**Background**

A parcel carrier serves hill villages where a van needs an hour for a few kilometres. It wants an electric octocopter cargo drone that takes off vertically, flies a planned route and lands by camera on a marked mat. The carrier runs the fleet itself. Depot staff load it, change batteries and do simple repairs; they are not aircraft mechanics.

**Goals**

- Carry 10 kg in the carrier's standard carton, 650 x 303 x 245 mm. One person loads it level from one side, without tools.
- Fly 18 km at 14 m/s with full payload, and have power for 22 minutes.
- Weigh no more than 32 kg empty with batteries, so 42 kg at take-off.
- Need no more than 4.8 kW in hover at take-off mass.
- Hold height after any one rotor stops.
- If control is lost, stop all rotors and come down at a slowed fall.
- Let one person change the batteries by hand, with no pack over 4 kg.
- Let a depot change a motor with hand tools.

**Constraints**

- Fit a landing bay 2,600 mm square, measured over the turning blades, and a storage rack 500 mm high.
- Run at 44.4 V nominal, to suit the carrier's chargers.
- Take landings of 3 g on level mats, with some sideways drift.
- Work outdoors in rain.
- 100 aircraft a year.
- Build cost of at most 9,000 euros each without batteries, with tooling included.

The designer's answer:

**What 42 kg asks of eight rotors**

1. *Thrust.* 42 kg weighs 412 N, or 52 N a rotor in hover. I ask 95 N of each: 760 N in all, 1.8 times the weight. When one rotor stops, level flight with a steady heading needs the opposite one at 83% and the two beside that at 41%, which leaves 95 x (4 + 0.83 + 2 x 0.41) = 537 N. The load cases are 95 N at any arm's tip, one rotor at full thrust beside a stopped one, 100 N of cargo, and 1,236 N in a 3 g landing.

2. *Discs overlap on two levels.* Eight 762 mm propellers in one plane, in a regular ring, need 2,602 mm even with their tips touching, which is over the bay's limit. In a square grid round the body they would fit, but the corner motors would stand 614 mm out from the frame's corners, against 472 mm here. Coaxial pairs that clear the body could be about 1,120 mm across. Their disc area is similar, but torque grows with diameter, so each motor would need 1.47 times the torque. At 0.49 kg of stator and magnets a motor, that adds about 1.8 kg. I therefore alternate upright and inverted motors. Neighbours stand 656 or 668 mm apart, and their blade planes lie at least 166 mm apart in height.

**Tubes that cross without being cut**

3. *Four through tubes.* Eight separate arms would need eight root joints for 45 N m each. A tube with a motor at each end carries that moment straight through the body. One pair lies above the other, with axes 34 mm apart, so no tube is notched. The section is 25 x 30 mm with a 1 mm wall. At the 14 mm lead hole, 95 N x 472 mm over 781 mm³ gives 57 MPa, against about 240 MPa yield for 6061-T6. A carbon tube with a 1.75 mm wall would weigh the same; the cost aim decides for aluminium.

4. *Nodes and braces.* Milled nodes hold each crossing in two 52 mm sleeves. A 0.2 mm gap on each side takes injected glue, and bolts locate the tubes. A cranked brace ties each pair of arms 107 mm outside the crossing. With one rotor at full thrust and its neighbour stopped, it passes, taken as a plain link, 95 x (3 x 472 - 107) / (4 x 107) = 290 N between them. The moment that this puts on its jaws is to be load tested.

**A carton, four packs and a parachute in 500 mm**

5. *Packs beside the carton.* The aircraft stands 442 mm high. Packs under the carton, even lying down at 119 mm over their rims, would raise it to 561 mm. So two packs hang through the deck on each side of the cage. The carton slides on runners 31 mm above the ground, between guides 308 mm apart, through a gate hinged at its sill.

6. *Four packs.* Four packs of 44.4 V and 12 Ah hold 2.13 kWh; 4.8 kW for 0.37 h takes 1.78 kWh. A pack weighs about 2.7 kg. Three larger ones would weigh 3.6 kg each, within the limit, but three packs can't be shared evenly between the cage's two sides.
   - The cells are semi-solid lithium, 2.1 kg a pack. Lithium polymer costs less, but at 2.6 kg a pack the aircraft would take off at 45.2 kg, over the parachute's 45 kg. How far the voltage falls at 70 A in the cold is to be tested.
   - Full power draws 280 A, or 70 A a pack, through a 120 A blind-mate contact and 85 A terminals. The cells' peak rating is also 70 A, so how evenly the packs share the load must be measured.
   - A cut corner keeps a turned pack out of its well.
   - Foam under the rim and foot pushes up with 43 N against 27 N of weight, so a turn button with a 15 degree ramp holds each pack down.

7. *A parachute in the middle.* It fires upward through a lid on eight ramped hooks; screws would hold the lid shut. Four cords run to the upper tubes just outside the nodes. Two wired loops, through the arming switch and the parachute trigger, cut all eight drives without software before the launcher fires.

**Drives that work either way up**

8. *No gearbox.* The motor is rated for 1.9 N m and peaks at 3.5 N m. At 100 rpm per volt it gives 37 A x 9.55 / 100 = 3.5 N m. It would run at 4,440 rpm unloaded on 44.4 V, above the 3,600 rpm needed. Gears would allow a smaller motor but add eight sealed boxes to the cost.

9. *Bearings.* Each shaft runs in two sealed 12 x 24 x 6 mm bearings. Thrust pulls an upright bell off its base and pushes an inverted one on. One outer ring is bonded at a shoulder; the other floats on a 120 N spring, more than the 95 N of thrust.

10. *Controller in the motor's base.* The phase leads stay short and the base takes the heat. Drain holes serve both attitudes.

**Leads and legs**

11. *Leads inside the tubes.* They leave the open ends and loop into the motor bases; the loop is the slack for unplugging a motor. Two boards each join two packs and feed four arms, with a 40 A fuse for each 35 A drive.

12. *Rigid legs.* Each is a 38 x 1 mm tube on a rubber foot. I allow 70 N m for drift, about 230 N sideways at one foot. Over 886 mm³ at the cross hole that is 79 MPa. Sprung legs would land more softly, but add mass and cost.

**Making 100 a year**

- Arm tubes and legs: sawn and drilled in jigs.
- Nodes, saddles, braces, mounts and leg brackets: milled 6061-T6.
- Motor bases, bells, shafts and spacers: turned. Stator seat and bearing bore are cut in one chucking, because the air gap is 0.4 mm.
- Deck, bay, wells and cargo floor: 5052-H32 sheet, laser cut and folded. End walls and gate are flat 2.5 mm 6061-T6.
- Cover: vacuum-formed ASA, with 6 degrees of draft, from one cheap tool.
- Lid, camera pod and foot guides: printed PA12, with no tool.
- Battery case, top and handle: moulded PC-ABS V0. Four a craft makes 400 a year.
- Bought: motor parts, controllers, propellers, bearings, cells, connectors, avionics, parachute and launcher.

**Assembly and service**

1. Slide nodes and tubes together dry, bolt them, then inject the glue.
2. Fit crush sleeves, saddles, bay, leg brackets, cleats and end walls; then deck, legs and braces.
3. Rivet in the battery wells, and draw the leads through the tubes.
4. Fit the parachute box, boards, avionics, cover and lid.
5. Rivet on the cage and gate.
6. Fit mounts, finished motors and propellers, then the packs.

To change a motor, take off the propeller, open the lead seal, undo four M4 screws and unplug the leads.

**Check against the brief**

- Bay 2,600 mm: met, 2,362 mm. Rack 500 mm: met, 442 mm.
- Carton: met, once the inverted propeller beside the gate is turned by hand so that its blades lie along the carton's path; across it they would block both gate and carton. There are 5 mm to spare in width, 9 mm under the head of the opening and 31 mm in length.
- Empty mass 32 kg: missed. I estimate 33.2 kg with cables, so 43.2 kg at take-off. At least 1.2 kg must come off before release, by thinner sheet and milled parts, and each thinned part must be checked again for its loads.
- Payload 10 kg: met. The rotors lift it, with thrust 1.8 times the take-off weight. The parachute is rated for 45 kg, only 4% above my estimate of 43.2 kg, so the loaded aircraft must be weighed before release.
- Hover 4.8 kW: missed at that mass; 4.8 x (43.2 / 42)^1.5 = 5.0 kW. Torque is then 1.95 N m against 1.9 N m rated. By estimate, power and torque only just come right at 42 kg; both must be measured in hover at that mass.
- 18 km and 22 minutes: to be tested. At 5.0 kW they use about 87% of the charge and leave little reserve. At 42 kg it would be about 83%; the charge to be left at landing must be set before release, and larger cells chosen if these don't leave it.
- One rotor lost: to be tested; the other seven give 537 N against 424 N, but to hold height four of them run at about 2.8 N m against 1.9 N m rated. How long they can bear that heat must be worked out, and larger motors chosen if it is too short to land.
- Slowed fall: to be tested, including the hooks' release force.
- Packs: met, 2.7 kg against 4 kg, changed by hand. Motor change: met, with two hex keys, a knife, thread lock for the screws and fresh sealant for the lead seal.
- 44.4 V: met, twelve cells of 3.7 V in series.
- 3 g landing with drift: to be tested. The legs have no spring and the cage clears the ground by 10 mm, so drops at 3 g with drift must show that it stays clear; if it touches, the legs must be longer.
- Rain: to be tested.
- Cost 9,000 euros: not shown; parts, labour and tooling are still to be costed. Aluminium tubes, the formed cover and the printed parts serve it.

Two more points stay open. The 0.2 mm bond between deck and lower tubes is thick for glue; its strength must be tested, and the gap narrowed if it falls short. The packs have no diodes, so they must take the braking current; the cells' maker must say how much they accept when full, and the controllers be limited to that.

The model that follows doesn't have the thinner parts yet.

design.py (build123d, millimetres) builds the pieces and their assembly, and ends with product, the parts list, where each made piece names the folder of its shop programs. Its other words: bodies: what moves as one, the first standing still; joins: how the copies of a body hold; joints: a tree, each at 0 in the pose drawn; stops: copies that meet at the end of a range; followers: pushed along until they touch; cables: drawn only; order: each copy with the way it comes from, and how far; show: about six seconds of the product at work; carries: the load of its use; yearly: how many are made in a year; spec: the ratings, loads, sizes and flows of such a product; drives: what moves each axis; tools: tool points with their payload; balances: it walks, flies, swims or balances. Part 1 of 4:

FILE: design.py
"""Parcel octocopter for 10 kg: four crossed tubes, eight direct drives on two levels, four plug-in batteries, a parachute and a cargo cage."""

import functools
import math

from build123d import *


# Fasteners and stock
CLEAR = {3: 3.4, 4: 4.5, 5: 5.5}  # ISO 273 medium
PITCH = {3: 0.5, 4: 0.7, 5: 0.8}  # ISO 262 coarse
SINK = 2.24  # ISO 10642 head, in diameters
CLINCH_HOLE = {3: 4.2, 4: 5.4}
RIVET_HOLE, SMALL_RIVET_HOLE = 3.1, 2.5
THIN, THICK, END_T = 1, 1.5, 2.5  # aluminium sheet; the last for the gate and the end walls
GLUE = 0.1  # bond line
EDGE = 0.5  # lead-in chamfer
EDGE_BREAK = 0.25  # on the cut edges of the panels and the arm tubes' ends, which are drawn square

# Frame: the upper tubes run along y, the lower ones along x
TUBE_W, TUBE_H, TUBE_R = 25, 30, 6
TUBE_WALL = 1
TUBE_AT, MOTOR_AT = 328, 800
UPPER_Z, LOWER_Z = 337, 303
CRANK = (UPPER_Z - LOWER_Z) / 2
TUBE_IN, TUBE_OUT = TUBE_AT - TUBE_W / 2, TUBE_AT + TUBE_W / 2
SLEEVE_L, SLEEVE_W, SLEEVE_H, SLEEVE_R = 52, 30, 35, 3
SOCKET_R = 5.5
# The tubes slide into nodes and mounts dry and their bolts locate them; glue is then injected through the nodes' ports and the mounts' windows.
TUBE_GAP, LEAD_IN, GLUE_PORT, GLUE_PORT_PITCH = 0.2, 0.8, 2.5, 28  # the gap on each side takes a tube of +-0.2 across
LUG_W, LUG_L, LUG_T, LUG_SLOT = 13, 52, 5, (24, 4)
SPACER_D, PAD_PITCH, PAD_W, PAD_T = 7, 28, 44, 6  # anti-crush sleeves and the pads bolted through them
SPACER_BODY = 8  # their hole in the outer wall; the shoulder stops on the inner wall
CRUSH_SLEEVE, CRUSH_SPIGOT = (SPACER_BODY - GLUE, CLEAR[4], TUBE_W, 0.3), (SPACER_D - GLUE, TUBE_WALL)  # diameter, bore, length, chamfer; diameter, length
SADDLE_Y, SADDLE_WINDOW = 105, (14, 11)
FIN_L, FIN_T, FIN_H, FIN_SCREWS = 20, 4, 24, (-9, 3)
FIN_SCREW_X = TUBE_W / 2 + PAD_T + 14
BRACE_AT, JAW_W, JAW_H, JAW_BACK, JAW_SCREW = 107, 18, 44, 17, 18.5
JAW_NIP = 0.6  # the fingers end this short of the cap, which squeezes the tube when its screws are drawn to 0.3 N m
BRACE_KNEE, BRACE_POCKET, BRACE_RIB, BRACE_CELLS = 35, 5, 2, (-54, -18, 18, 54)
CAP_T, CAP_WINDOW = 4, (7, 12)
LEG_AT, LEG_D, LEG_WALL = 260, 38, 1
LEG_SCREW_R = 25
LEG_WEB_T, LEG_PAD_W, LEG_PAD_PITCH, PAD_LIP = 14, 70, 56, 3  # for 70 N m from a landing with drift
LEG_FLANGE_D, LEG_FLANGE_T, LEG_SOCKET_D, LEG_SOCKET_H, LEG_BOLT_Z = 60, 6, 44, 45, -37
FOOT_D, FOOT_BORE, FOOT_H, FOOT_SOLE = 42, 37, 24, 8

# Drive: x runs out along the tube, z from the tube's middle toward the propeller
MOTOR_D = 88
DISC_Z, BASE_Z, BASE_TOP = 20, 23, 45
BELL_Z, BELL_TOP, HUB_Z = 46, 81, 89
MOUNT_BOLT_X, MOUNT_WINDOW = 20, (20, 16)
GUSSET_T, GUSSET_Y, GUSSET_Z, GUSSET_R = 3, 29, 4, 4.3
BASE_SCREW_R, BASE_GROOVES, GROOVE_W, GROOVE_DEPTH = 38.5, (27, 33, 39), 1.5, 0.6
LEAD_SLOT_X, LEAD_SLOT, LEAD_PITCH = 34, (20, 8), 11
BOLT_SLEEVE = (6, 4.2, 27)  # keeps the leads off a mount bolt's thread
REGISTER, REGISTER_PLAY = (30, 3, 1.5), 0.05  # length, width and height of the two arcs that centre the base on its mount
BASE_WALL, BASE_ROOF, BOSS_R = 2.5, 42, 5
POST_D, POST_TOP, POST_SHOULDER_D, POST_BORE = 30, 76, 34, 21
BEARING_BORE, BEARING_D, BEARING_W, BEARING_Z = 12, 24, 6, (46, 66)  # ISO 15 size 6901
# The bearings are sealed, with C3 clearance, on a k5 journal that is drawn at its nominal size
SEAT_PLAY, PRELOAD_GAP = 0.02, 3  # G7: the outer ring at the shoulder is bonded, the other floats on a wave spring that outdoes an inverted rotor's thrust
RACE_D = 15.5  # what bears on an inner ring
BEARING_TOP, BEARING_GAP = BEARING_Z[1] + BEARING_W, BEARING_Z[1] - BEARING_Z[0] - BEARING_W
CIRCLIP_GROOVE, CIRCLIP_SLOT, CIRCLIP_T = 25.2, 1.3, 1.2  # DIN 472 24 x 1.2
FLOAT_ROOM = 0.3  # between the floating ring and the circlip, which only backs up the bond
CIRCLIP_Z = BEARING_TOP + FLOAT_ROOM
STATOR_D, STATOR_Z, STATOR_H, END_TURNS, SLOTS, POLES = 78, 51, 20, 3.5, 36, 42
RING_D, RING_Z, RING_H, AIR_GAP, MAGNET_T = 85, 49, 24, 0.4, 1.7
BELL_ROOF, BELL_BORE, BELL_CHAMFER, BELL_BOSS_D = 78.5, 81, 2, 36
DRAIN_D, DRAIN_R = 2, 39  # rain runs out of an inverted bell
COLLAR_D, COLLAR_H, PILOT_D, SHAFT_BORE, SHAFT_PRESS = 15, 3, 10, 7, 0.04
SHAFT_Z, RETAINER_T = BEARING_Z[0] + 0.3, 2
INNER_SPACER, OUTER_SPACER = (RACE_D, BEARING_BORE + 0.2, BEARING_GAP), (BEARING_D - 0.1, POST_BORE, BEARING_GAP - PRELOAD_GAP, 0.3)
BELL_SPACER, RETAINER = (RACE_D, BEARING_BORE + 0.2, BELL_ROOF - BEARING_TOP), (RACE_D, CLEAR[5], RETAINER_T)
HUB_D, HUB_H, HUB_SCREW_R = 44, 12, 11.5  # propeller face: 4 x M3 on a 23 circle
WASHER_D, WASHER_T, WASHER_EDGE, WASHER_HOLE_R = 40, 3, 0.8, 15.5
WASHER_Z = HUB_Z + HUB_H
LENS_Z, LENS_H, LENS_T, LENS_ARC, LENS_PIPE = 31, 12, 3, 56, 4
ESC_SIZE, ESC_SCREW_Y, ESC_PAD, ESC_PAD_Z = (36, 50, 14), 20, (48, 30), 40
ESC_SOCKET_D, ESC_SOCKET_X, FEED_Z, CONTROL_Z = 6, 21, 35.5, 30.5  # its sockets, and the heights of those for supply and signals
CUP_DRAINS = (25, 40.8)  # one lies at the bottom of the cup either way up
PHASE_X, PHASE_Y, PHASE_Z, PHASE_HOLE = -32, (-7, 0, 7), 31, 5  # the holes pass a 3.5 mm bullet plug
PUSHER_H = 10  # an inverted motor carries its propeller on a spacer
# radius, leading edge, trailing edge, thickness, twist
BLADE = [(12, 16, -16, 10.5, 0), (28, 17, -16, 10, 3), (50, 18, -17, 9, 13), (80, 22, -29, 8, 19), (115, 25, -37, 7, 17), (160, 25, -37, 6, 14),
         (210, 23, -33, 5, 11), (260, 21, -28, 4, 9), (310, 18, -23, 3, 7.5), (350, 14, -17, 2.4, 6.5), (372, 10, -13, 1.8, 6), (381, 4, -9, 1.2, 6)]
# x, y, heading of the arm, upright (1) or inverted (-1), angle of the blades
ROTORS = [(-MOTOR_AT, TUBE_AT, 180, 1, 170), (-MOTOR_AT, -TUBE_AT, 180, -1, 11), (-TUBE_AT, -MOTOR_AT, 270, 1, 85), (TUBE_AT, -MOTOR_AT, 270, -1, 163),
          (MOTOR_AT, -TUBE_AT, 0, 1, 5), (MOTOR_AT, TUBE_AT, 0, -1, 21), (TUBE_AT, MOTOR_AT, 90, 1, 167), (-TUBE_AT, MOTOR_AT, 90, -1, 6)]

# Deck, skirts and avionics bay
DECK_Z = UPPER_Z + TUBE_H / 2
DECK_TOP = DECK_Z + THIN
DECK_X, DECK_FOLD_X, DECK_WING_Y, DECK_BEND, DECK_HEM_Z = 331, 299, 301, 3, 293
SKIRT_Z, SKIRT_TOP, SKIRT_X = 285, 345, TUBE_OUT + END_T
SKIRT_PORTS = [(0, 302, 14), (222, 314, 14)]  # y, z, diameter
CLEAT_AT, CLEAT_SIZE = (307, 168), (16, 30, 20)
CLIP_AT, CLIP_REACH, CLIP_BORE = [(215, 198), (250, 172)], 9, 10
SUPPLY_CLIP_AT, RISER_CLIP_AT, SUPPLY_CLIP_BORE = (34, 151), (18, 161), 12
LEAD_X = [x - CLIP_REACH for x, _ in CLIP_AT]  # where the leads of a lower and an upper arm leave the bay
ENTRY_AT, PACK_LEAD_X, LEAD_Z = LEAD_X[0], 165, 321
GROMMET, BIG_GROMMET, SMALL_GROMMET = (14, 10, 18), (18, 14, 22), (8, 5, 12)  # hole, bore, flange
GROMMET_LIP, GROMMET_BARB = 1.8, 0.7
BAY_X, BAY_Y, BAY_Z, BAY_FLANGE_Y = 306, SADDLE_Y - FIN_T / 2, 305, 131
BAY_MID, BAY_HATCH = 205, (170, 150)
BAY_SEAL_T, BAY_SEAL_OVER = 6, 1
VOLTS, HOVER_AMPS = 44.4, 110
PACK_LEAD, ARM_LEAD, PHASE_LEAD, SIGNAL = 5.5, 4, 3, 2.4  # silicone wire of 6, 3.3 and 2 mm2, and screened multicore
BOARD_T, BOARD_R, POWER_BOARD, POWER_HOLES, POWER_HOLE, STANDOFF_H = 1.6, 4, (156, 120), (144, 108), 3.2, 10
# signal sockets on a power board
SOCKET_X, CONTROL_Y, TWELVE_Y = 62, (-20, -2), 16  # the flight controller's two, and 12 V
LINK_X, LINK_Y, STOP_Y = -41, 8, 21  # to and from the other board; arming switch at -y and parachute trigger at +y
SIGNAL_ROW, ARM_SIGNAL_X, PACK_SIGNAL_X = 52, 17, -19  # beside each arm's plug, and for each pack
TERMINAL, TERMINAL_PINS, RING_LUG = (10, 10, 6.5), (1.85, 8.87), (8, 4.3, 1)  # M4 board terminal, its holes and their span; DIN 46234 4-6
LUG_BARREL, LUG_REACH = (6, 13), 20
INLET_Y, INLET_PITCH, TIE_X = 38, 16, (-69, -54)  # terminals of a pack and of the bus tie, minus first
POWER_Z = BAY_Z + STANDOFF_H
PLUG_Y, ARM_PLUG = 38, (16, 34, 8.4)  # XT60, mated
PIN_ROW, TAB_ROW, ARM_PINS, TAB_PITCH = 40, 46, (2.7, 7.2), 13.5  # its holes and pitches
# Four dampers of 1.2 N/mm tune a tray to 20 to 23 Hz; the rotors turn at 44 to 60 Hz.
DAMPER_D, DAMPER_H, DAMPER_NECK, DAMPER_WALL, DAMPER_GRID = 15, 15, 7, 1.2, (110, 176)
TRAY_SIZE, TRAY_Z = (136, 196, 2), DECK_TOP + DAMPER_H
UNIT_SCREWS = 40  # between the two tapped holes under each avionics unit
CONTROLLER, COMPUTER, MODEM, TRIGGER, ANTENNA = (84, 50, 16), (88, 56, 26), (76, 50, 18), (30, 56, 20), (54, 24)
CONTROLLER_AT, COMPUTER_AT, ANTENNA_AT, TRIGGER_X = (0, -4), (0, 54), (10, -62), -109
PORT, PORT_PITCH, PORT_H = (3, 13, 5), 14, 8  # their sockets

# Cover and parachute
SEAL_T, SEAL_FREE = 1, 1.5  # the cover's foam seal, squeezed down to its spacers and free
COVER_SPACER, SPACER_HOLE = (6, 3.2, SEAL_T), 6.4
COVER_Z, COVER_H, COVER_DRAFT = DECK_TOP + SEAL_T, 67, 6
COVER_WALL, COVER_ROOF, COVER_RIM = 2.1, 1.75, 1.5  # as drawn from 3 mm sheet
COVER_FOOT, COVER_FLANGE, COVER_EDGE = (592, 228, 24), (618, 258, 14), 6
COVER_SIDE_SCREWS = [(x, y) for x in (-293, -175, -58, 58, 175, 293) for y in (-122, 122)]
COVER_END_SCREWS = [(-302, 0), (302, 0)]
COVER_TOP = COVER_Z + COVER_H
VENT_AT, LAMP_AT, KNOB_X, KNOB_Z = [(-128, 0), (110, 67)], (148, 0), 126, 32
PANEL_HOLE, PANEL_SEAL, LAMP_D, END_VENT_Z = 12.2, (18, 12, 1.2), 6, 46
LID_W, LID_R, LID_T, LID_SKIN = 200, 16, 4, 2
LID_GAP = 0.3  # under its rim, for the scatter of the formed roof
CHUTE_W, CHUTE_H, CHUTE_SCREWS, CHUTE_MOUTH = 180, 113, 120, 182
CHUTE_Z, CANOPY_W, LAUNCHER_H, CANOPY_H = BAY_Z + THIN, 168, 24, 82
HOOK_W, HOOK_T, HOOK_L, HOOK_TIP, HOOK_BARB, HOOK_RAMP, HOOK_PITCH = 16, 2, 18, 5, 1.5, 50, 96  # each hook lets go at about 14 N
HOOP_W, HOOP_R, FIRING_LEAD = 8, 14, (56, 13)  # the collar round the box's mouth, under the lid's seal; y and z of the launcher's lead
# Lid seal, rim gasket and well cushion are soft polyurethane sealing foam, 10 kPa at 30%.
LID_RECESS, LID_SEAL, LID_SEAL_W, LID_SEAL_T = (194, 194, 13), (193, 193, 15), 4, 3
CORD_D, CORD_FOOT, TAPE, TAPE_AT = 2.5, (192, 140), (55, 19, 0.3), 48

# Battery: z from the deck's top, the handle folds toward +x, the latch lies at -y
PACK_X, PACK_Y = 82.5, 238
CASE_W, CASE_L, CASE_R, CASE_WALL, DRAFT = 109, 144, 8, 2, 0.5
CASE_Z, CASE_TOP = -258, 22
KEY_CORNER = 22  # cut off the case below its rim: a pack that is turned round stands on the deck
CASE_BLEND = CASE_WALL / 2  # radius of its inside corners; those outside them are one wall larger
RIM_W, RIM_L, RIM_Z, RIM_TOP = 119, 160, 2.2, 5
TOP_W, TOP_L, TOP_Z, TOP_H = 114, 150, 11, 13
PIVOT_Z, PIVOT_D, PIVOT_L, NUTSERT_D, NUTSERT_HEAD, WAVE_GAP = 16, 5, 10, 6, 0.8, 0.6
PIVOT_HOLE, LATCH_BORE = PIVOT_D + 0.2, PIVOT_D + 0.1
PIVOT_Y = CASE_L / 2 + NUTSERT_HEAD - 0.1
ARM_IN, ARM_OUT, ARM_H = TOP_L / 2 + WAVE_GAP, 87, 15
GRIP_X, GRIP_W, GRIP_CORNER, GRIP_R, HANDLE_WALL = 75, 19, 18, 5, 2.5
EYE_TAIL, EYE_L, EYE_BORE, HANDLE_FOOT = 7, 9, PIVOT_D + 0.3, (45, 14)
BUTTON_AT, BUTTON_D, GAUGE_R, GAUGE_ANGLES = (16, -37), 14, 18, (210, 240, 270, 300, 330)
GAUGE_LAMPS = [(BUTTON_AT[0] + GAUGE_R * math.cos(math.radians(a)), BUTTON_AT[1] + GAUGE_R * math.sin(math.radians(a))) for a in GAUGE_ANGLES]
GAUGE_HOLE, KEY_H, KEYPAD_D, KEYPAD_T = 3.2, 1.5, 44, 1  # the mat under the key
PACK_BOARD, PACK_BOARD_HOLES, PACK_BOARD_HOLE, PACK_BOARD_TOP = (100, 126), (72, 84), 2.7, 16
PACK_VENT_AT, VENT_PATCH = (-7, 65), (8, 0.3)
CELLS, CRADLE, CRADLE_POCKET = (72, 92, 220), (106, 141, 38), 15  # the case squeezes the cradles
CELLS_Z = CASE_Z + CASE_WALL + CRADLE[2] - CRADLE_POCKET
CONTACT_Y, CONTACT, CONTACT_PINS, CONTACT_SCREWS = 57, (36, 14, 14), 18, 62
SOCKET_SCREWS, SOCKET_FLANGE = 48, (56, 16, 6)  # the pack's half is screwed to its floor
DATA_PIN, DATA_PINS, DATA_MATE = 1, (3, 4), 5
PIN_D, PIN_MATE, PIN_FUNNEL = 6, 9, 10.5
CELL_LEAD_AT, SENSE_LEAD_Y, DATA_LEAD_X = (44, 20), -5, -22
BULLET, BULLET_HOLE = (8, 24), 4.4  # 6 mm bullet connector in its sleeve, mated
LATCH_AT, LATCH_W, LATCH_T, LATCH_NOSE, LATCH_TAIL, LATCH_WING = (-40, -88), 14, 5.4, 14.5, 16, (4, 9, 6)
# Gasket and cushions push a pack up with 43 N and it weighs 27 N; the ramp under the button's nose takes the rest.
RAMP_ANGLE, RAMP_FROM = 15, (1.5, 3.5)
DETENT_Y, DIMPLE_D, STOP_D = -7.5, 2.6, 4
PLUNGER_D, PLUNGER_BALL, PLUNGER_STROKE = 4, 2.5, 0.8
KEEPER_L, KEEPER_W, KEEPER_T, KEEPER_RIVETS, KEEPER_GUIDE = 112, 19, 2, (-50.5, -30.5, 45), (24, 6, 10)
SPIGOT_D, SPIGOT_L = 8, 3  # carries the pivot's thread on through the deck
WELL_X, WELL_Y, WELL_Z, WELL_POST, WELL_EAR = CASE_W / 2 + 1, CASE_L / 2 + 1, -280, 18, (20, 110)
WELL_RIVETS, WELL_RIVET_X = (-40, 0, 40), WELL_X + 13
WELL_SLOT, WELL_SLOT_PITCH, WELL_HOLE_Y = (22, 215), 32, 58
WELL_PLAY, GASKET, GASKET_T = WELL_X - CASE_W / 2, (RIM_W + 2, RIM_L, CASE_R), 3
CUSHION, CUSHION_X, CUSHION_T, CUSHION_GAP = (10, 60, 2), 42, 4, 2.7
SHELF_WINDOW, SHELF_WINDOW_Y, PIN_SLOT = (70, 84, 10), -8, 12
GUIDE_L, GUIDE_H, GUIDE_FUNNEL, GUIDE_TIP, GUIDE_PLAY = 16, 16, 10, 0.8, 0.4
SHELF_TOP, SHELF_RIVET = CASE_Z - CUSHION_GAP, (WELL_X - 10, WELL_Z + 8)
BACK_W, BACK_Z, BACK_TOP, BACK_EAR = 280, 27, 332, (18, 90)
BACK_WINDOW, BACK_WINDOW_Z, BACK_PITCH = (104, 98, 25), 203, (128, 118)
BACK_RIVETS, EAR_RIVET_Y, TIE_RIVET_Z = (-125, -65, 65, 125), 153, 34

# Cargo cage
CAGE_Y, FLOOR_Z, FLOOR_SIDE, FLOOR_LIP_Z, FLOOR_LIP_Y = 163, 22, 30, 10, 150
FLOOR_WINDOW, FLOOR_PITCH = (140, 108), (160, 128)
POST_W, POST_T, CAGE_POST_TOP = 20, 1.5, 321
POST_RIVET, POST_TOP_RIVETS, POST_FOOT_RIVETS = 11, (305, 315), (34, 45)
RUNNER_W, RUNNER_H, RUNNER_L, RUNNER_Y, GUIDE_Z = 5, 8, 640, 140, 46
RUNNER_RAMP = (30, 6)  # length and fall: the tips lie 3.6 under the open gate, and the side guides open from 308 to 320
GATE_Y, GATE_Z, GATE_TOP, GATE_STILE, GATE_BAR, GATE_SILL, GATE_HEAD = 180, 25, 283, 18, 16, 25, 40
GATE_HOLE, GATE_HOLE_PITCH, GATE_HOLES = 10, 16, 19
HINGE_Y, HINGE_Z, HINGE_L, HINGE_W, HINGE_K, HINGE_PIN, HINGE_HOLE = 105, 24, 40, 25, 4.2, 2.2, (7.5, 13)
HINGE_RIVET_Y = [s * HINGE_Y + t * HINGE_HOLE[1] for s in (-1, 1) for t in (-1, 1)]
TOGGLE_Y, TOGGLE_Z, TOGGLE_HOLES, TOGGLE_REACH = 172, 277, (-6.5, -17), 13.2
TOGGLE_L, TOGGLE_W, TOGGLE_T, TOGGLE_WIRE, TOGGLE_PIVOT, TOGGLE_BAIL = 25, 15, 0.8, 1.8, 5, (-4, 3.6)
CATCH_HOLE = (6, 4.25)
CATCH_Z = TOGGLE_Z + TOGGLE_REACH
POD_DEPTH, POD_Z, POD_WALL, POD_FINGER, POD_SCREW_Y = 24, 298, 2, (11, 4), 16.5
SENSOR, SENSOR_Y, SENSOR_LENS, POD_LEAD = (18, 18, 12), 10, 12, (92, 315)
CARTON, CARTON_WALL = (650, 303, 245), 3

SIDES = (-1, 1)
CORNERS = [(1, -1), (1, 1), (-1, 1), (-1, -1)]
ON_FLOOR = (Align.CENTER, Align.CENTER, Align.MIN)
HANGING = (Align.CENTER, Align.CENTER, Align.MAX)
CUT = Mode.SUBTRACT
X, Y, Z = Vector(1, 0, 0), Vector(0, 1, 0), Vector(0, 0, 1)


# ---------------------------------------------------------------- shared features


def block(xs, ys, zs, mode=Mode.ADD):
    """A box between two values on each axis."""
    with Locations(tuple(sum(span) / 2 for span in (xs, ys, zs))):
        Box(*(abs(b - a) for a, b in (xs, ys, zs)), mode=mode)


def about(width, middle=0):
    return middle - width / 2, middle + width / 2


def peg(d, start, along, length, mode=Mode.ADD):
    with Locations(Plane(start, z_dir=along)):
        Cylinder(d / 2, length, align=ON_FLOOR, mode=mode)


def drilled(d, start, along, depth):
    peg(d, start, along, depth, CUT)


def tapped(d, start, along, depth):
    """A blind thread, drilled three pitches deeper."""
    drilled(d, start, along, depth)
    drilled(d - PITCH[d], start, along, depth + 3 * PITCH[d])


def grid(size):
    return [(sx * size[0] / 2, sy * size[1] / 2) for sx, sy in CORNERS]


def ring_of(r, count, start=0):
    return [(r * math.cos(a), r * math.sin(a)) for a in (math.radians(start + 360 * k / count) for k in range(count))]


def outline(points, plane=Plane.XZ):
    return plane * Face(Wire.make_polygon(points))


def rounded(w, h, r, plane=Plane.XY):
    with BuildSketch(plane, mode=Mode.PRIVATE) as shape:
        RectangleRounded(w, h, r)
    return shape.sketch


def folded(points, t, r, plane):
    """The section of a sheet whose middle runs through points, with square bends of inside radius r."""
    with BuildSketch(plane, mode=Mode.PRIVATE) as section:
        with BuildLine():
            FilletPolyline(*points, radius=r + t / 2)
        trace(line_width=t)
    return section.sketch


def keyed(more, z=0, blend=0):
    """The section of a battery case, with its cut corner, grown by more all round; blend rounds both ends of the cut."""
    flat = ((CASE_W + CASE_L) / 2 - KEY_CORNER) * math.sin(math.radians(45))
    with BuildSketch(Plane.XY.offset(z), mode=Mode.PRIVATE) as section:
        RectangleRounded(CASE_W + 2 * more, CASE_L + 2 * more, CASE_R + more)
        with PolarLocations(flat + more, 1, -45):
            Rectangle(KEY_CORNER, CASE_W, align=(Align.MIN, Align.CENTER), mode=CUT)
        if blend:
            fillet(section.edges().sort_by(Axis((0, 0, 0), X - Y))[-1].vertices(), blend)
    return section.sketch


def bush(d, bore, length, edge=0):
    with BuildPart() as ring:
        Cylinder(d / 2, length, align=ON_FLOOR)
        if edge:
            chamfer(ring.edges().sort_by(Axis.Z)[-1], edge)
        Hole(bore / 2)
    return ring.part


# ---------------------------------------------------------------- frame

TUBE_END = MOTOR_AT + SLEEVE_L / 2
PAD_BOLTS = [y for at, pitch in ((SADDLE_Y, PAD_PITCH), (LEG_AT, LEG_PAD_PITCH)) for s in SIDES for y in about(pitch, s * at)]
MOUNT_BOLTS = [s * MOTOR_AT + t * MOUNT_BOLT_X for s in SIDES for t in SIDES]


def tube_socket(plane):
    """Cuts a sleeve's bore, with a lead-in at each end."""
    def section(more, at):
        return rounded(TUBE_W + 2 * (TUBE_GAP + more), TUBE_H + 2 * (TUBE_GAP + more), SOCKET_R + more, plane.offset(at))

    extrude(section(0, 0), SLEEVE_L, both=True, mode=CUT)
    for side in SIDES:
        loft([section(0, side * (SLEEVE_L / 2 - LEAD_IN)), section(LEAD_IN, side * SLEEVE_L / 2)], ruled=True, mode=CUT)


def arm_tube(spacers):
    """Along x; its +y side faces the middle of the aircraft."""
    with BuildPart() as tube:
        with BuildSketch(Plane.YZ):
            RectangleRounded(TUBE_W, TUBE_H, TUBE_R)
            RectangleRounded(TUBE_W - 2 * TUBE_WALL, TUBE_H - 2 * TUBE_WALL, TUBE_R - TUBE_WALL, mode=CUT)
        extrude(amount=TUBE_END, both=True)
        with Locations(*[(x, 0) for x in MOUNT_BOLTS]):
            Hole(CLEAR[4] / 2)
        for side in SIDES:
            drilled(CLEAR[4], (side * TUBE_AT, TUBE_W / 2, 0), -Y, TUBE_W)
            drilled(GROMMET[0], (side * ENTRY_AT, TUBE_W / 2, 0), -Y, TUBE_W / 2)  # lead entry
        for x in spacers:
            drilled(SPACER_D, (x, TUBE_W / 2, 0), -Y, TUBE_W)
            drilled(SPACER_BODY, (x, -TUBE_W / 2, 0), Y, TUBE_WALL)
    return tube.part


def make_upper_tube():
    return arm_tube(PAD_BOLTS)


def make_lower_tube():
    return arm_tube([])


def make_corner_node():
    """Two crossed sleeves; the slotted lug on the upper one is a lashing eye."""
    upper, lower = Plane.XZ.shift_origin((0, 0, CRANK)), Plane.YZ.shift_origin((0, 0, -CRANK))
    top = CRANK + SLEEVE_H / 2
    with BuildPart() as node:
        for plane, outer in ((upper, -1), (lower, 0)):
            with BuildSketch(plane) as sleeve:
                Rectangle(SLEEVE_W, SLEEVE_H)
                fillet(sleeve.vertices().group_by(Axis.Y)[outer], SLEEVE_R)
            extrude(amount=SLEEVE_L / 2, both=True)
        block((-SLEEVE_W / 2 - LUG_W, 0), about(LUG_L), (top - LUG_T, top))
        with BuildSketch(Plane.XY.offset(top)):
            with Locations((-SLEEVE_W / 2 - LUG_SLOT[1], 0)):
                SlotOverall(*LUG_SLOT, rotation=90)
        extrude(amount=-LUG_T, mode=CUT)
        for plane in (upper, lower):
            tube_socket(plane)
        for d, places in ((CLEAR[4], [0]), (GLUE_PORT, about(GLUE_PORT_PITCH))):
            for at in places:
                drilled(d, (SLEEVE_W / 2, at, CRANK), -X, SLEEVE_W)
                drilled(d, (at, SLEEVE_W / 2, -CRANK), -Y, SLEEVE_W)
    return node.part


def make_crush_sleeve():
    d, bore, length, edge = CRUSH_SLEEVE
    with BuildPart() as sleeve:
        add(bush(CRUSH_SPIGOT[0], bore, length, edge))
        add(bush(d, bore, length - CRUSH_SPIGOT[1]))
    return sleeve.part


def make_saddle():
    """Hangs the bay on an upper tube; the origin lies in the tube's middle, +x is outboard."""
    back, top = -TUBE_W / 2 - PAD_T, SLEEVE_H / 2
    with BuildPart() as saddle:
        with BuildSketch(Plane.XZ) as hook:
            lip = SKIRT_TOP + 1 - UPPER_Z
            Polygon((back, -TUBE_H / 2), (-TUBE_W / 2, -TUBE_H / 2), (-TUBE_W / 2, lip), (SLEEVE_W / 2, lip), (SLEEVE_W / 2, top), (back, top), align=None)
            fillet(hook.vertices().group_by(Axis.Y)[-1].sort_by(Axis.X)[-1], SLEEVE_R)
            RectangleRounded(TUBE_W, TUBE_H + 2 * GLUE, SOCKET_R, mode=CUT)
        extrude(amount=PAD_W / 2, both=True)
        block((back - FIN_L, back), about(FIN_T), (-TUBE_H / 2, FIN_H - TUBE_H / 2))
        extrude(rounded(*SADDLE_WINDOW, 2.5, Plane.XY.offset(top)), -TUBE_R, mode=CUT)
        for side in SIDES:
            drilled(4, (back, side * PAD_PITCH / 2, 0), X, PAD_T)
            tapped(3, (back + PAD_T / 2, side * POD_SCREW_Y, top), -Z, 7)
        for z in FIN_SCREWS:
            drilled(3, (-FIN_SCREW_X, FIN_T / 2, z), -Y, FIN_T)
    return saddle.part


BRACE_T = JAW_W * math.sin(math.radians(45))
BRACE_OUT = (BRACE_AT + JAW_BACK) * math.sin(math.radians(45))  # the beam's middle from the tubes' crossing
BRACE_HALF = (BRACE_AT - JAW_W / 2 - JAW_BACK) * math.sin(math.radians(45))
CROSSING = Plane((0, -BRACE_OUT, 0), x_dir=(1, 1, 0), z_dir=Z)  # seen from a brace: its x and y run out along the two arms


@functools.cache
def make_right_brace():
    """A ribbed beam along x with a jaw at each end; the jaw at -x takes the upper arm."""
    near, far, tip = BRACE_AT - JAW_W / 2, BRACE_AT + JAW_W / 2, JAW_NIP - TUBE_W / 2
    high, low, end = CRANK + JAW_H / 2, CRANK - JAW_H / 2, BRACE_AT
    side_view = [(-end, high), (-end, low), (-BRACE_KNEE, low), (BRACE_HALF, -high), (end, -high), (end, -low), (BRACE_KNEE, -low), (-BRACE_HALF, high)]
    slope = 2 * CRANK / (BRACE_HALF + BRACE_KNEE)
    cell_top = high - slope * BRACE_HALF - BRACE_RIB
    with BuildPart() as brace:
        plan = [(tip, near), (JAW_BACK, near), (near, JAW_BACK), (near, tip), (far, tip), (far, JAW_BACK), (JAW_BACK, far), (tip, far)]
        extrude(outline(plan, CROSSING), high, both=True)
        extrude(outline(side_view), end, both=True, mode=Mode.INTERSECT)
        with Locations(CROSSING):
            block((-TUBE_W, TUBE_W / 2), about(2 * JAW_W, BRACE_AT), about(TUBE_H + 2 * GLUE, CRANK), CUT)
            block(about(2 * JAW_W, BRACE_AT), (-TUBE_W, TUBE_W / 2), about(TUBE_H + 2 * GLUE, -CRANK), CUT)
        for side in SIDES:
            tapped(3, CROSSING.from_local_coords((tip, BRACE_AT, CRANK + side * JAW_SCREW)), CROSSING.x_dir, 8)
            tapped(3, CROSSING.from_local_coords((BRACE_AT, tip, side * JAW_SCREW - CRANK)), CROSSING.y_dir, 8)
        for face in SIDES:
            with BuildSketch(Plane.XZ.offset(face * BRACE_T / 2)) as cells:
                for a, b in zip(BRACE_CELLS, BRACE_CELLS[1:]):
                    a, b = a + BRACE_RIB / 2, b - BRACE_RIB / 2
                    for lo, hi in ((BRACE_RIB / 2, cell_top), (-cell_top, -BRACE_RIB / 2)):
                        Polygon(*[(x, z - slope * x) for x, z in ((a, lo), (b, lo), (b, hi), (a, hi))], align=None)
                if face < 0:  # the outer face is longer, and has two more cells behind each jaw
                    with Locations(*[(s * (BRACE_HALF + 4.5), -s * CRANK + t * 10) for s in SIDES for t in SIDES]):
                        Rectangle(11, 17)
                fillet(cells.vertices(), 3.5)
            extrude(amount=-face * BRACE_POCKET, mode=CUT)
    return brace.part


def make_left_brace():
    with BuildPart() as brace:
        mirror(make_right_brace(), Plane.YZ)
    return brace.part


def make_brace_cap():
    with BuildPart() as cap:
        with BuildSketch():
            RectangleRounded(JAW_W, JAW_H + 3, 3)
            with GridLocations(0, CAP_WINDOW[1] + 3, 1, 2):
                RectangleRounded(*CAP_WINDOW, 2, mode=CUT)
            with GridLocations(0, 2 * JAW_SCREW, 1, 2):
                Circle(CLEAR[3] / 2, mode=CUT)
        extrude(amount=CAP_T)
    return cap.part


def make_leg_bracket():
    """Hangs under the deck at z = 0; the pad at +x is bolted to an upper tube, and its two lips bear on the tube's corners"""
    reach = TUBE_IN - LEG_AT
    with BuildPart() as bracket:
        for d, depth in ((LEG_FLANGE_D, LEG_FLANGE_T), (LEG_SOCKET_D, TUBE_H)):
            with BuildSketch() as plan:
                Circle(d / 2)
                with Locations((reach / 2, 0)):
                    Rectangle(reach, LEG_WEB_T)
                with Locations((reach - PAD_T / 2, 0)):
                    Rectangle(PAD_T, LEG_PAD_W)
                fillet(plan.vertices().filter_by(lambda v: abs(abs(v.Y) - LEG_WEB_T / 2) < 0.01), 6.5)
            extrude(amount=-depth)
        with BuildSketch(Plane.XZ):
            with Locations((reach + PAD_LIP / 2, -TUBE_H / 2)):
                Rectangle(PAD_LIP, TUBE_H)
            with Locations((reach + TUBE_W / 2, -TUBE_H / 2)):
                RectangleRounded(TUBE_W, TUBE_H, TUBE_R, mode=CUT)
        extrude(amount=LEG_PAD_W / 2, both=True)
        Cylinder(LEG_SOCKET_D / 2, LEG_SOCKET_H, align=HANGING)
        drilled(LEG_D + 2 * GLUE, (0, 0, -LEG_FLANGE_T), -Z, LEG_SOCKET_H)
        Hole(LEG_D / 2 - 3)
        for x, y in ring_of(LEG_SCREW_R, 4):
            tapped(3, (x, y, 0), -Z, 6)
        drilled(CLEAR[4], (0, LEG_SOCKET_D / 2, LEG_BOLT_Z), -Y, LEG_SOCKET_D)
        for y in about(LEG_PAD_PITCH):
            drilled(4, (reach, y, UPPER_Z - DECK_Z), -X, PAD_T)
    return bracket.part


LEG_L = DECK_Z - LEG_FLANGE_T - FOOT_SOLE
LEG_HOLE_Z = DECK_Z + LEG_BOLT_Z - FOOT_SOLE


def make_leg():
    with BuildPart() as leg:
        Cylinder(LEG_D / 2, LEG_L, align=ON_FLOOR)
        Hole(LEG_D / 2 - LEG_WALL)
        drilled(CLEAR[4], (0, LEG_D / 2, LEG_HOLE_Z), -Y, LEG_D)
    return leg.part


def make_foot():
    with BuildPart() as foot:
        Cylinder(FOOT_D / 2, FOOT_H, align=ON_FLOOR)
        fillet(foot.edges().sort_by(Axis.Z)[0], 3)
        drilled(FOOT_BORE, (0, 0, FOOT_SOLE), Z, FOOT_H)
    return foot.part


# ---------------------------------------------------------------- drive

BASE_SCREWS = ring_of(BASE_SCREW_R, 4, 45)
HUB_SCREWS = ring_of(HUB_SCREW_R, 4, 45)
ESC_SCREWS = [(0, s * ESC_SCREW_Y) for s in SIDES]


def make_motor_mount():
    with BuildPart() as mount:
        with BuildSketch() as plan:
            Rectangle(SLEEVE_L, SLEEVE_W)
            with GridLocations(2 * MOUNT_BOLT_X, 0, 2, 1):
                Rectangle(GUSSET_T, 2 * GUSSET_Y)
            fillet(plan.vertices().filter_by(lambda v: abs(v.Y) < GUSSET_Y - 1 and abs(v.X) < SLEEVE_L / 2 - 1), GUSSET_R)
        extrude(amount=DISC_Z)
        with BuildSketch(Plane.YZ) as slopes:
            half = [(SLEEVE_W / 2, 0), (SLEEVE_W / 2, GUSSET_Z), (GUSSET_Y, DISC_Z - 2), (GUSSET_Y, DISC_Z)]
            Polygon(*half, *[(-y, z) for y, z in half[::-1]], align=None)
            fillet(slopes.vertices().group_by(Axis.Y)[1], SOCKET_R)
        extrude(amount=SLEEVE_L, both=True, mode=Mode.INTERSECT)
        block(about(SLEEVE_L), about(SLEEVE_W), (-SLEEVE_H / 2, DISC_Z))
        fillet(mount.edges().filter_by(Axis.X).group_by(Axis.Z)[0], SLEEVE_R)
        peg(MOTOR_D, (0, 0, DISC_Z), Z, BASE_Z - DISC_Z)
        with BuildSketch(Plane.XY.offset(BASE_Z)) as register:
            Circle(MOTOR_D / 2 - BASE_WALL - REGISTER_PLAY)
            Circle(MOTOR_D / 2 - BASE_WALL - REGISTER[1], mode=CUT)
            Rectangle(REGISTER[0], MOTOR_D, mode=Mode.INTERSECT)
            fillet(register.vertices(), 1)
        extrude(amount=REGISTER[2])
        chamfer(mount.edges().group_by(Axis.Z)[-1], EDGE)
        tube_socket(Plane.YZ)
        extrude(rounded(*MOUNT_WINDOW, 4.5, Plane.XZ), SLEEVE_W, both=True, mode=CUT)
        with BuildSketch(Plane.XY.offset(DISC_Z)):
            with Locations((LEAD_SLOT_X, 0)):
                SlotOverall(*LEAD_SLOT, rotation=90)
        extrude(amount=BASE_Z - DISC_Z, mode=CUT)
        for side in SIDES:
            drilled(CLEAR[4], (side * MOUNT_BOLT_X, 0, 0), -Z, SLEEVE_H)
            drilled(4, (side * MOUNT_BOLT_X, 0, 0), Z, BASE_Z)
        with Locations(*BASE_SCREWS):
            Hole(CLEAR[4] / 2)
    return mount.part


def make_lead_seal():
    """Bedded in sealant in the mount's slot. It is slit with a knife to go over the leads; the slits are left out"""
    with BuildPart() as seal:
        with BuildSketch():
            SlotOverall(*LEAD_SLOT, rotation=90)
            Circle(SIGNAL / 2, mode=CUT)
            with GridLocations(0, LEAD_PITCH, 1, 2):
                Circle(ARM_LEAD / 2, mode=CUT)
        extrude(amount=BASE_Z - DISC_Z)
    return seal.part


# radius and z, from the post's top down
BASE_OUTSIDE = [(POST_D / 2 - 0.5, POST_TOP), (POST_D / 2, POST_TOP - 0.5), (POST_D / 2, STATOR_Z), (POST_SHOULDER_D / 2, STATOR_Z), (POST_SHOULDER_D / 2, BASE_TOP),
                (MOTOR_D / 2 - 0.5, BASE_TOP), (MOTOR_D / 2, BASE_TOP - 0.5), (MOTOR_D / 2, BASE_Z)]
SEAT_R = (BEARING_D + SEAT_PLAY) / 2
BASE_INSIDE = [(SEAT_R + 0.5, POST_TOP), (SEAT_R, POST_TOP - 0.5), (SEAT_R, BEARING_Z[0]), (POST_BORE / 2, BEARING_Z[0]), (POST_BORE / 2, BASE_Z)]


def make_motor_base():
    """The post carries stator and bearings; in the cup under it the speed controller is bedded in heat-conducting silicone on a raised pad, and so shuts the bearings' bore."""
    with BuildPart() as base:
        revolve(outline(BASE_OUTSIDE + BASE_INSIDE[::-1]), Axis.Z)
        with BuildSketch(Plane.XZ):
            with Locations(*[(MOTOR_D / 2, z + GROOVE_W / 2) for z in BASE_GROOVES]):
                Rectangle(2 * GROOVE_DEPTH, GROOVE_W)
        revolve(axis=Axis.Z, mode=CUT)
        drilled(CIRCLIP_GROOVE, (0, 0, CIRCLIP_Z), Z, CIRCLIP_SLOT)
        with BuildSketch(Plane.XY.offset(BASE_Z)) as room:
            Circle(MOTOR_D / 2 - BASE_WALL)
            with Locations(*BASE_SCREWS):
                Circle(BOSS_R, mode=CUT)
            fillet(room.vertices().filter_by(lambda v: min(abs(v.X), abs(v.Y)) > 1 and math.hypot(v.X, v.Y) > BASE_SCREW_R), 6.5)
        extrude(amount=BASE_ROOF - BASE_Z, mode=CUT)
        with BuildSketch(Plane.XY.offset(ESC_PAD_Z)):
            SlotOverall(*ESC_PAD, rotation=90)
            Circle(POST_BORE / 2, mode=CUT)
        extrude(amount=BASE_ROOF - ESC_PAD_Z)
        for x, y in ESC_SCREWS:
            drilled(3, (x, y, ESC_PAD_Z), Z, BASE_TOP - ESC_PAD_Z)
        for z in CUP_DRAINS:
            drilled(DRAIN_D, (-MOTOR_D / 2, 0, z), X, 2 * BASE_WALL)
        for x, y in BASE_SCREWS:
            tapped(4, (x, y, BASE_Z), Z, 9)
        for y in PHASE_Y:
            drilled(PHASE_HOLE, (PHASE_X, y, BASE_ROOF), Z, BASE_TOP - BASE_ROOF)
        drilled(LENS_PIPE, (MOTOR_D / 2, 0, LENS_Z), -X, 2 * BASE_WALL)
    return base.part


# radius and z, from the rim up
BELL_OUTSIDE = [(MOTOR_D / 2, BELL_Z), (MOTOR_D / 2, BELL_TOP - BELL_CHAMFER), (MOTOR_D / 2 - BELL_CHAMFER, BELL_TOP), (BELL_BOSS_D / 2 + 2, BELL_TOP),
                (BELL_BOSS_D / 2, BELL_TOP + 2), (BELL_BOSS_D / 2, HUB_Z - 0.5), (BELL_BOSS_D / 2 - 0.5, HUB_Z)]
BELL_INSIDE = [(RING_D / 2 + 0.4, BELL_Z), (RING_D / 2, BELL_Z + 0.4), (RING_D / 2, RING_Z + RING_H), (BELL_BORE / 2, RING_Z + RING_H), (BELL_BORE / 2, BELL_ROOF), (BEARING_BORE / 2, BELL_ROOF)]


def make_bell():
    with BuildPart() as bell:
        revolve(outline(BELL_OUTSIDE + [(BEARING_BORE / 2, HUB_Z)] + BELL_INSIDE[::-1]), Axis.Z)
        drilled(COLLAR_D + 0.5, (0, 0, HUB_Z), -Z, COLLAR_H)
        for x, y in HUB_SCREWS:
            tapped(3, (x, y, HUB_Z), -Z, 6)
        for x, y in ring_of(DRAIN_R, 2):
            drilled(DRAIN_D, (x, y, BELL_TOP), -Z, BELL_TOP - BELL_ROOF)
    return bell.part


SHAFT_TOP, COLLAR_Z = WASHER_Z + WASHER_T - 0.5, HUB_Z - COLLAR_H
# radius and z, from the tapped end up to the collar, and on from there
SHAFT_JOURNAL = [(BEARING_BORE / 2 - 0.5, SHAFT_Z), (BEARING_BORE / 2, SHAFT_Z + 0.5), (BEARING_BORE / 2, BELL_ROOF), ((BEARING_BORE + SHAFT_PRESS) / 2, BELL_ROOF + 0.5),
                 ((BEARING_BORE + SHAFT_PRESS) / 2, COLLAR_Z), (COLLAR_D / 2, COLLAR_Z), (COLLAR_D / 2, HUB_Z - 0.2)]
SHAFT_PILOT = [(PILOT_D / 2 - 0.05, HUB_Z - 0.2), (PILOT_D / 2 - 0.05, SHAFT_TOP - 0.5), (PILOT_D / 2 - 0.55, SHAFT_TOP)]
SHAFT_HOLLOW, SHAFT_THREAD = 27, 10


def make_shaft():
    with BuildPart() as shaft:
        revolve(outline([(0, SHAFT_Z), *SHAFT_JOURNAL, *SHAFT_PILOT, (0, SHAFT_TOP)]), Axis.Z)
        drilled(SHAFT_BORE, (0, 0, SHAFT_TOP), -Z, SHAFT_HOLLOW)
        tapped(5, (0, 0, SHAFT_Z), Z, SHAFT_THREAD)
    return shaft.part


def make_inner_spacer():
    return bush(*INNER_SPACER)


def make_outer_spacer():
    return bush(*OUTER_SPACER)


def make_bell_spacer():
    return bush(*BELL_SPACER)


def make_shaft_retainer():
    return bush(*RETAINER)


def make_hub_washer():
    with BuildPart() as washer:
        add(bush(WASHER_D, PILOT_D, WASHER_T, WASHER_EDGE))
        with Locations(*[(x, y, WASHER_T) for x, y in HUB_SCREWS]):
            CounterSinkHole(CLEAR[3] / 2, 3 * SINK / 2, counter_sink_angle=90)
        with PolarLocations(WASHER_HOLE_R, 4):
            Hole(CLEAR[3] / 2)
    return washer.part


def make_pusher_spacer():
    with BuildPart() as spacer:
        add(bush(BELL_BOSS_D, PILOT_D, PUSHER_H, EDGE))
        with Locations(*HUB_SCREWS):
            Hole(CLEAR[3] / 2)
    return spacer.part


def make_lamp_lens():
    """Position light: the peg leads the speed controller's LED through the base's wall."""
    with BuildPart() as lens:
        with BuildSketch(Plane.XZ.rotated((0, 0, -LENS_ARC / 2))) as section:
            with Locations(((MOTOR_D + LENS_T + GLUE) / 2, 0)):
                Rectangle(LENS_T, LENS_H)
            fillet(section.vertices().group_by(Axis.X)[-1], 2)
        revolve(axis=Axis.Z, revolution_arc=LENS_ARC)
        peg(LENS_PIPE - 0.3, (MOTOR_D / 2 + 1, 0, 0), -X, BASE_WALL + 1)
    return lens.part


def make_stator():
    with BuildPart() as stator:
        with BuildSketch():
            Circle(STATOR_D / 2)
            with PolarLocations(STATOR_D / 2, SLOTS, 180 / SLOTS):
                Rectangle(6, 1.4, mode=CUT)
        extrude(amount=STATOR_H)
        with BuildSketch(Plane.XY.offset(-END_TURNS)):
            with PolarLocations(STATOR_D / 2 - 9, SLOTS):
                Rectangle(11, 3.8)
        extrude(amount=STATOR_H + 2 * END_TURNS)
        Hole(POST_D / 2 + 0.03)
    return stator.part


def make_magnet_ring():
    with BuildPart() as ring:
        with BuildSketch():
            Circle(RING_D / 2 - 0.03)
            Circle(STATOR_D / 2 + AIR_GAP, mode=CUT)
            with PolarLocations(STATOR_D / 2 + AIR_GAP, POLES):
                Rectangle(2 * MAGNET_T, 1, mode=CUT)
        extrude(amount=RING_H)
    return ring.part


def make_bearing_inner():
    return bush(15.8, BEARING_BORE, BEARING_W)


def make_bearing_outer():
    with BuildPart() as ring:
        Cylinder(BEARING_D / 2, BEARING_W, align=ON_FLOOR)
        chamfer(ring.edges().filter_by(GeomType.CIRCLE), 0.3)
        Hole(8.2)
    return ring.part


def make_circlip():
    with BuildPart() as clip:
        with BuildSketch():
            Circle(CIRCLIP_GROOVE / 2)
            with Locations((0, -0.5)):
                Circle(10.5, mode=CUT)
            with Locations((-4.6, -9.2), (4.6, -9.2)):
                Circle(2)
                Circle(1, mode=CUT)
            Rectangle(5.2, CIRCLIP_GROOVE, align=(Align.CENTER, Align.MAX), mode=CUT)
        extrude(amount=CIRCLIP_T)
    return clip.part

def make_speed_controller():
    """Three phase sockets at -x; at +x a socket for plus, a shrouded pin for minus and a keyed signal socket. They are drawn with their plugs in"""
    with BuildPart() as unit:
        extrude(rounded(*ESC_SIZE[:2], 5, Plane.XY.offset(ESC_PAD_Z)), -ESC_SIZE[2])
        for y in PHASE_Y:
            peg(ESC_SOCKET_D, (0, y, PHASE_Z), -X, ESC_SOCKET_X)
        for y in about(LEAD_PITCH):
            peg(ESC_SOCKET_D, (0, y, FEED_Z), X, ESC_SOCKET_X)
        block((0, ESC_SOCKET_X), about(8), about(3.6, CONTROL_Z))
        for x, y in ESC_SCREWS:
            drilled(CLEAR[3], (x, y, ESC_PAD_Z), -Z, ESC_SIZE[2])
    return unit.part


def airfoil(r, lead, trail, thick, twist):
    """A blade section: an oval at the hub, cambered with a thin tail further out."""
    shaped, points = min(max((r - 20) / 60, 0), 1), []
    for k in range(16):
        c, s = math.cos(k * math.pi / 8), math.sin(k * math.pi / 8)
        point = Vector(r, (lead + trail) / 2 + c * (lead - trail) / 2, thick / 2 * s * (1 + 0.55 * shaped * c) + shaped * 0.035 * (lead - trail) * s * s)
        points.append(point.rotate(Axis.X, twist))
    return Wire([Edge.make_spline(points, periodic=True, parameters=list(range(17)))])


@functools.cache
def make_ccw_propeller():
    blade = Solid.make_loft([airfoil(*row) for row in BLADE])
    with BuildPart() as propeller:
        Cylinder(HUB_D / 2, HUB_H, rotation=(0, 0, 90))
        with PolarLocations(0, 2):
            add(blade)
        Hole(PILOT_D / 2)
        with Locations(*HUB_SCREWS):
            Hole(CLEAR[3] / 2)
    return propeller.part


def make_cw_propeller():
    with BuildPart() as propeller:
        mirror(make_ccw_propeller(), Plane.XZ)
    return propeller.part


# ---------------------------------------------------------------- deck and bay

PACKS = [Rot(0, 0, turn) * Pos(x, -PACK_Y, DECK_TOP) for turn in (0, 180) for x in (-PACK_X, PACK_X)]
BAYS = [Rot(0, 0, turn) * Pos(BAY_MID, 0, 0) for turn in (0, 180)]
WELL_TOP_RIVETS = [(s * WELL_RIVET_X, y) for s in SIDES for y in WELL_RIVETS]
EAR_RIVETS = [(x, s * EAR_RIVET_Y) for s in SIDES for x in BACK_RIVETS]


def in_plan(places, points):
    """Where points of each placed unit lie, seen from above."""
    return [tuple((place * Pos(*point)).position)[:2] for place in places for point in points]


def make_deck():
    """Its underside lies on z = 0; both battery sides are folded down over the lower tubes."""
    y, hem, mouth = TUBE_OUT + TUBE_GAP + THIN / 2, DECK_HEM_Z - DECK_Z, keyed(WELL_PLAY)
    with BuildPart() as deck:
        extrude(folded([(-y, hem), (-y, THIN / 2), (y, THIN / 2), (y, hem)], THIN, DECK_BEND, Plane.YZ), DECK_FOLD_X, both=True)
        Box(2 * DECK_X, 2 * DECK_WING_Y, THIN, align=ON_FLOOR)
        with BuildSketch():
            RectangleRounded(CHUTE_W + 4, CHUTE_W + 4, 3)
            with GridLocations(2 * BAY_MID, 0, 2, 1):
                RectangleRounded(*BAY_HATCH, 12)
            with Locations(*[Pos(0, 0, -DECK_TOP) * pack for pack in PACKS]):
                add(mouth)
            with GridLocations(2 * TUBE_AT, 2 * SADDLE_Y, 2, 2):
                RectangleRounded(TUBE_W + 2 * PAD_T + 1, PAD_W + 2, 1)
            rivets = in_plan(PACKS, WELL_TOP_RIVETS + [(x, LATCH_AT[1]) for x in KEEPER_RIVETS]) + [(sx * x, sy * y) for sx, sy in CORNERS for x, y in (CLEAT_AT, *CLIP_AT, SUPPLY_CLIP_AT, RISER_CLIP_AT)]
            screws = COVER_SIDE_SCREWS + [(sx * LEG_AT + x, sy * LEG_AT + y) for sx, sy in CORNERS for x, y in ring_of(LEG_SCREW_R, 4)]
            for d, points in ((RIVET_HOLE, rivets + EAR_RIVETS), (CLEAR[3], screws), (SPIGOT_D + 0.5, in_plan(PACKS, [LATCH_AT])),
                              (CLINCH_HOLE[3], COVER_END_SCREWS), (DAMPER_NECK, in_plan(BAYS, grid(DAMPER_GRID)))):
                with Locations(*points):
                    Circle(d / 2)
        extrude(amount=THIN, mode=CUT)
    return deck.part


def make_deck_cleat():
    """The heel lies on the origin, in the corner between deck and tube"""
    reach, width, drop = CLEAT_SIZE
    with BuildPart() as cleat:
        extrude(folded([(-reach, -THIN / 2), (-THIN / 2, -THIN / 2), (-THIN / 2, -drop)], THIN, THIN, Plane.XZ), width / 2, both=True)
        drilled(RIVET_HOLE, (CLEAT_AT[0] - TUBE_IN, 0, 0), -Z, THIN)
    return cleat.part


def make_bay_tray():
    """A pan whose flanged walls are the two cross ribs of the body"""
    x, y, top, mid = BAY_X - THIN / 2, BAY_Y - THIN / 2, DECK_Z - BAY_Z - THIN / 2, THIN / 2
    with BuildPart() as tray:
        extrude(folded([(-BAY_FLANGE_Y, top), (-y, top), (-y, mid), (y, mid), (y, top), (BAY_FLANGE_Y, top)], THIN, THIN, Plane.YZ), BAY_X - 4, both=True)
        extrude(folded([(-x, top - 3), (-x, mid), (x, mid), (x, top - 3)], THIN, THIN, Plane.XZ), BAY_Y - 3, both=True)
        for sx, sy in CORNERS:
            for at, d in ((LEAD_X[0], GROMMET[0]), (LEAD_X[1], GROMMET[0]), (PACK_LEAD_X, BIG_GROMMET[0])):
                drilled(d, (sx * at, sy * BAY_Y, LEAD_Z - BAY_Z), -sy * Y, THIN)
            for z in FIN_SCREWS:
                drilled(CLEAR[3], (sx * (TUBE_AT - FIN_SCREW_X), sy * BAY_Y, UPPER_Z + z - BAY_Z), -sy * Y, THIN)
        drilled(SMALL_GROMMET[0], (BAY_X, POD_LEAD[0], POD_LEAD[1] - BAY_Z), -X, THIN)
        for d, points in ((CLINCH_HOLE[3], COVER_SIDE_SCREWS + in_plan(BAYS, grid(POWER_HOLES))), (CLEAR[4], grid((CHUTE_SCREWS, CHUTE_SCREWS))),
                          (CLEAR[3], [(TRIGGER_X, y) for y in about(UNIT_SCREWS)])):
            with Locations(*points):
                Hole(d / 2)
    return tray.part


def make_bay_seal():
    """Closed-cell foam, pressed in behind an end wall of the bay: it shuts the slot under the deck and both folded corners. Drawn flat like a skirt"""
    with BuildPart() as seal:
        with BuildSketch():
            with Locations((0, (BAY_Z + THIN + DECK_Z) / 2)):
                RectangleRounded(2 * (BAY_Y - THIN + BAY_SEAL_OVER), DECK_Z - BAY_Z - THIN + 2 * BAY_SEAL_OVER, 2)
            with Locations(POD_LEAD):
                Circle(SMALL_GROMMET[1] / 2, mode=CUT)
        extrude(amount=BAY_SEAL_T)
    return seal.part


def skirt_outline():
    """An end wall, drawn flat: x across the aircraft, y the height over the ground."""
    with BuildSketch(mode=Mode.PRIVATE) as skirt:
        with Locations((0, (SKIRT_Z + SKIRT_TOP) / 2)):
            RectangleRounded(2 * DECK_WING_Y, SKIRT_TOP - SKIRT_Z, 2)
        with Locations(*[(y, UPPER_Z) for y in PAD_BOLTS]):
            Circle(CLEAR[4] / 2, mode=CUT)
        with Locations(*[(s * (CAGE_Y + POST_RIVET), z) for s in SIDES for z in POST_TOP_RIVETS]):
            Circle(RIVET_HOLE / 2, mode=CUT)
    return skirt.sketch


def grille_outline(bottom, top, rivet_z):
    """Two windows under a perforated head rail, drawn flat like a skirt."""
    width, low, high = GATE_Y - GATE_STILE - GATE_BAR / 2, GATE_Z + GATE_SILL, GATE_TOP - GATE_HEAD
    with BuildSketch(mode=Mode.PRIVATE) as grille:
        with Locations((0, (bottom + top) / 2)):
            RectangleRounded(2 * GATE_Y, top - bottom, 3)
        with Locations((0, (low + high) / 2)), GridLocations(width + GATE_BAR, 0, 2, 1):
            RectangleRounded(width, high - low, 4, mode=CUT)
        with Locations((0, GATE_TOP - GATE_HEAD / 2)), GridLocations(GATE_HOLE_PITCH, GATE_HOLE_PITCH, GATE_HOLES, 2):
            Circle(GATE_HOLE / 2, mode=CUT)
        with Locations(*[(y, rivet_z) for y in HINGE_RIVET_Y]):
            Circle(RIVET_HOLE / 2, mode=CUT)
    return grille.sketch


CATCH_RIVETS = [(s * TOGGLE_Y + t * CATCH_HOLE[1], CATCH_Z + CATCH_HOLE[0]) for s in SIDES for t in SIDES]
TOGGLE_RIVETS = [(s * TOGGLE_Y, TOGGLE_Z + z) for s in SIDES for z in TOGGLE_HOLES]


def make_front_skirt():
    with BuildPart() as skirt:
        extrude(skirt_outline(), END_T)
        with Locations(*CATCH_RIVETS):
            Hole(SMALL_RIVET_HOLE / 2)
        for y, z, d in (*SKIRT_PORTS, (*POD_LEAD, SMALL_GROMMET[0])):
            drilled(d, (y, z, 0), Z, END_T)
    return skirt.part


def make_rear_wall():
    """Skirt and fixed grille in one"""
    with BuildPart() as wall:
        extrude(skirt_outline(), END_T)
        extrude(grille_outline(FLOOR_LIP_Z, SKIRT_Z + 5, HINGE_Z - HINGE_HOLE[0]), END_T)
    return wall.part


def make_avionics_tray():
    with BuildPart() as tray:
        extrude(rounded(*TRAY_SIZE[:2], 10), TRAY_SIZE[2])
        with Locations(*grid(DAMPER_GRID)):
            Hole(DAMPER_NECK / 2)
        with Locations(CONTROLLER_AT, COMPUTER_AT, ANTENNA_AT), GridLocations(UNIT_SCREWS, 0, 2, 1):
            Hole(CLEAR[3] / 2)
    return tray.part


def bare_board(size, *drilling):
    """drilling: diameter and places, for screws, leads and plugs."""
    with BuildPart() as board:
        extrude(rounded(*size, BOARD_R), BOARD_T)
        for d, points in drilling:
            with Locations(*points):
                Hole(d / 2)
    return board.part


INLETS = [(x, s * INLET_Y) for s in SIDES for x in about(INLET_PITCH, PACK_LEAD_X - BAY_MID)]
TERMINALS = INLETS + [(x, 0) for x in TIE_X]


def make_power_board():
    hole, span = TERMINAL_PINS
    legs = [(x + i * span / 2, y + j * span / 2) for x, y in TERMINALS for i in (-1, 0, 1) for j in (-1, 0, 1) if i or j]
    pins = [(x, s * PIN_ROW) for s in SIDES for at in LEAD_X for x in about(ARM_PINS[1], at - BAY_MID)]
    with BuildPart() as board:
        add(bare_board(POWER_BOARD, (POWER_HOLE, grid(POWER_HOLES)), (hole, legs), (RING_LUG[1], TERMINALS), (ARM_PINS[0], pins)))
        with BuildSketch():
            with Locations(*[(x, s * TAB_ROW) for s in SIDES for at in LEAD_X for x in about(TAB_PITCH, at - BAY_MID)]):
                SlotOverall(1.7, 0.6, rotation=90)
        extrude(amount=BOARD_T, mode=CUT)
    return board.part


def make_terminal():
    with BuildPart() as terminal:
        Box(*TERMINAL, align=ON_FLOOR)
        Hole(2)
    return terminal.part


def make_ring_lug():
    """The lead leaves at +y."""
    d, length = LUG_BARREL
    with BuildPart() as lug:
        Cylinder(RING_LUG[0] / 2, RING_LUG[2], align=ON_FLOOR)
        block(about(d - 1), (0, LUG_REACH - length + 2), (0, RING_LUG[2]))
        peg(d, (0, LUG_REACH, d / 2 - 0.5), -Y, length)
        Hole(RING_LUG[1] / 2)
    return lug.part


def avionics_unit(size, fins=0, ports=2):
    """A cased module with so many keyed sockets in each end and two M3 holes underneath."""
    length, width, height = size
    with BuildPart() as unit:
        extrude(rounded(length, width, 4), height)
        chamfer(unit.edges().group_by(Axis.Z)[-1], 1)
        with Locations((0, 0, PORT_H)), GridLocations(length, PORT_PITCH, 2, ports):
            Box(*PORT)
        if fins:
            with Locations((0, 0, height)), GridLocations(0, 5, 1, fins):
                Box(length, 3, 12, mode=CUT)
        for x in about(UNIT_SCREWS):
            drilled(3, (x, 0, 0), Z, 7)
    return unit.part


def make_satellite_receiver():
    with BuildPart() as receiver:
        Cylinder(ANTENNA[0] / 2, ANTENNA[1], align=ON_FLOOR)
        fillet(receiver.edges().sort_by(Axis.Z)[-1], 8)
        for x in about(UNIT_SCREWS):
            drilled(3, (x, 0, 0), Z, 7)
    return receiver.part
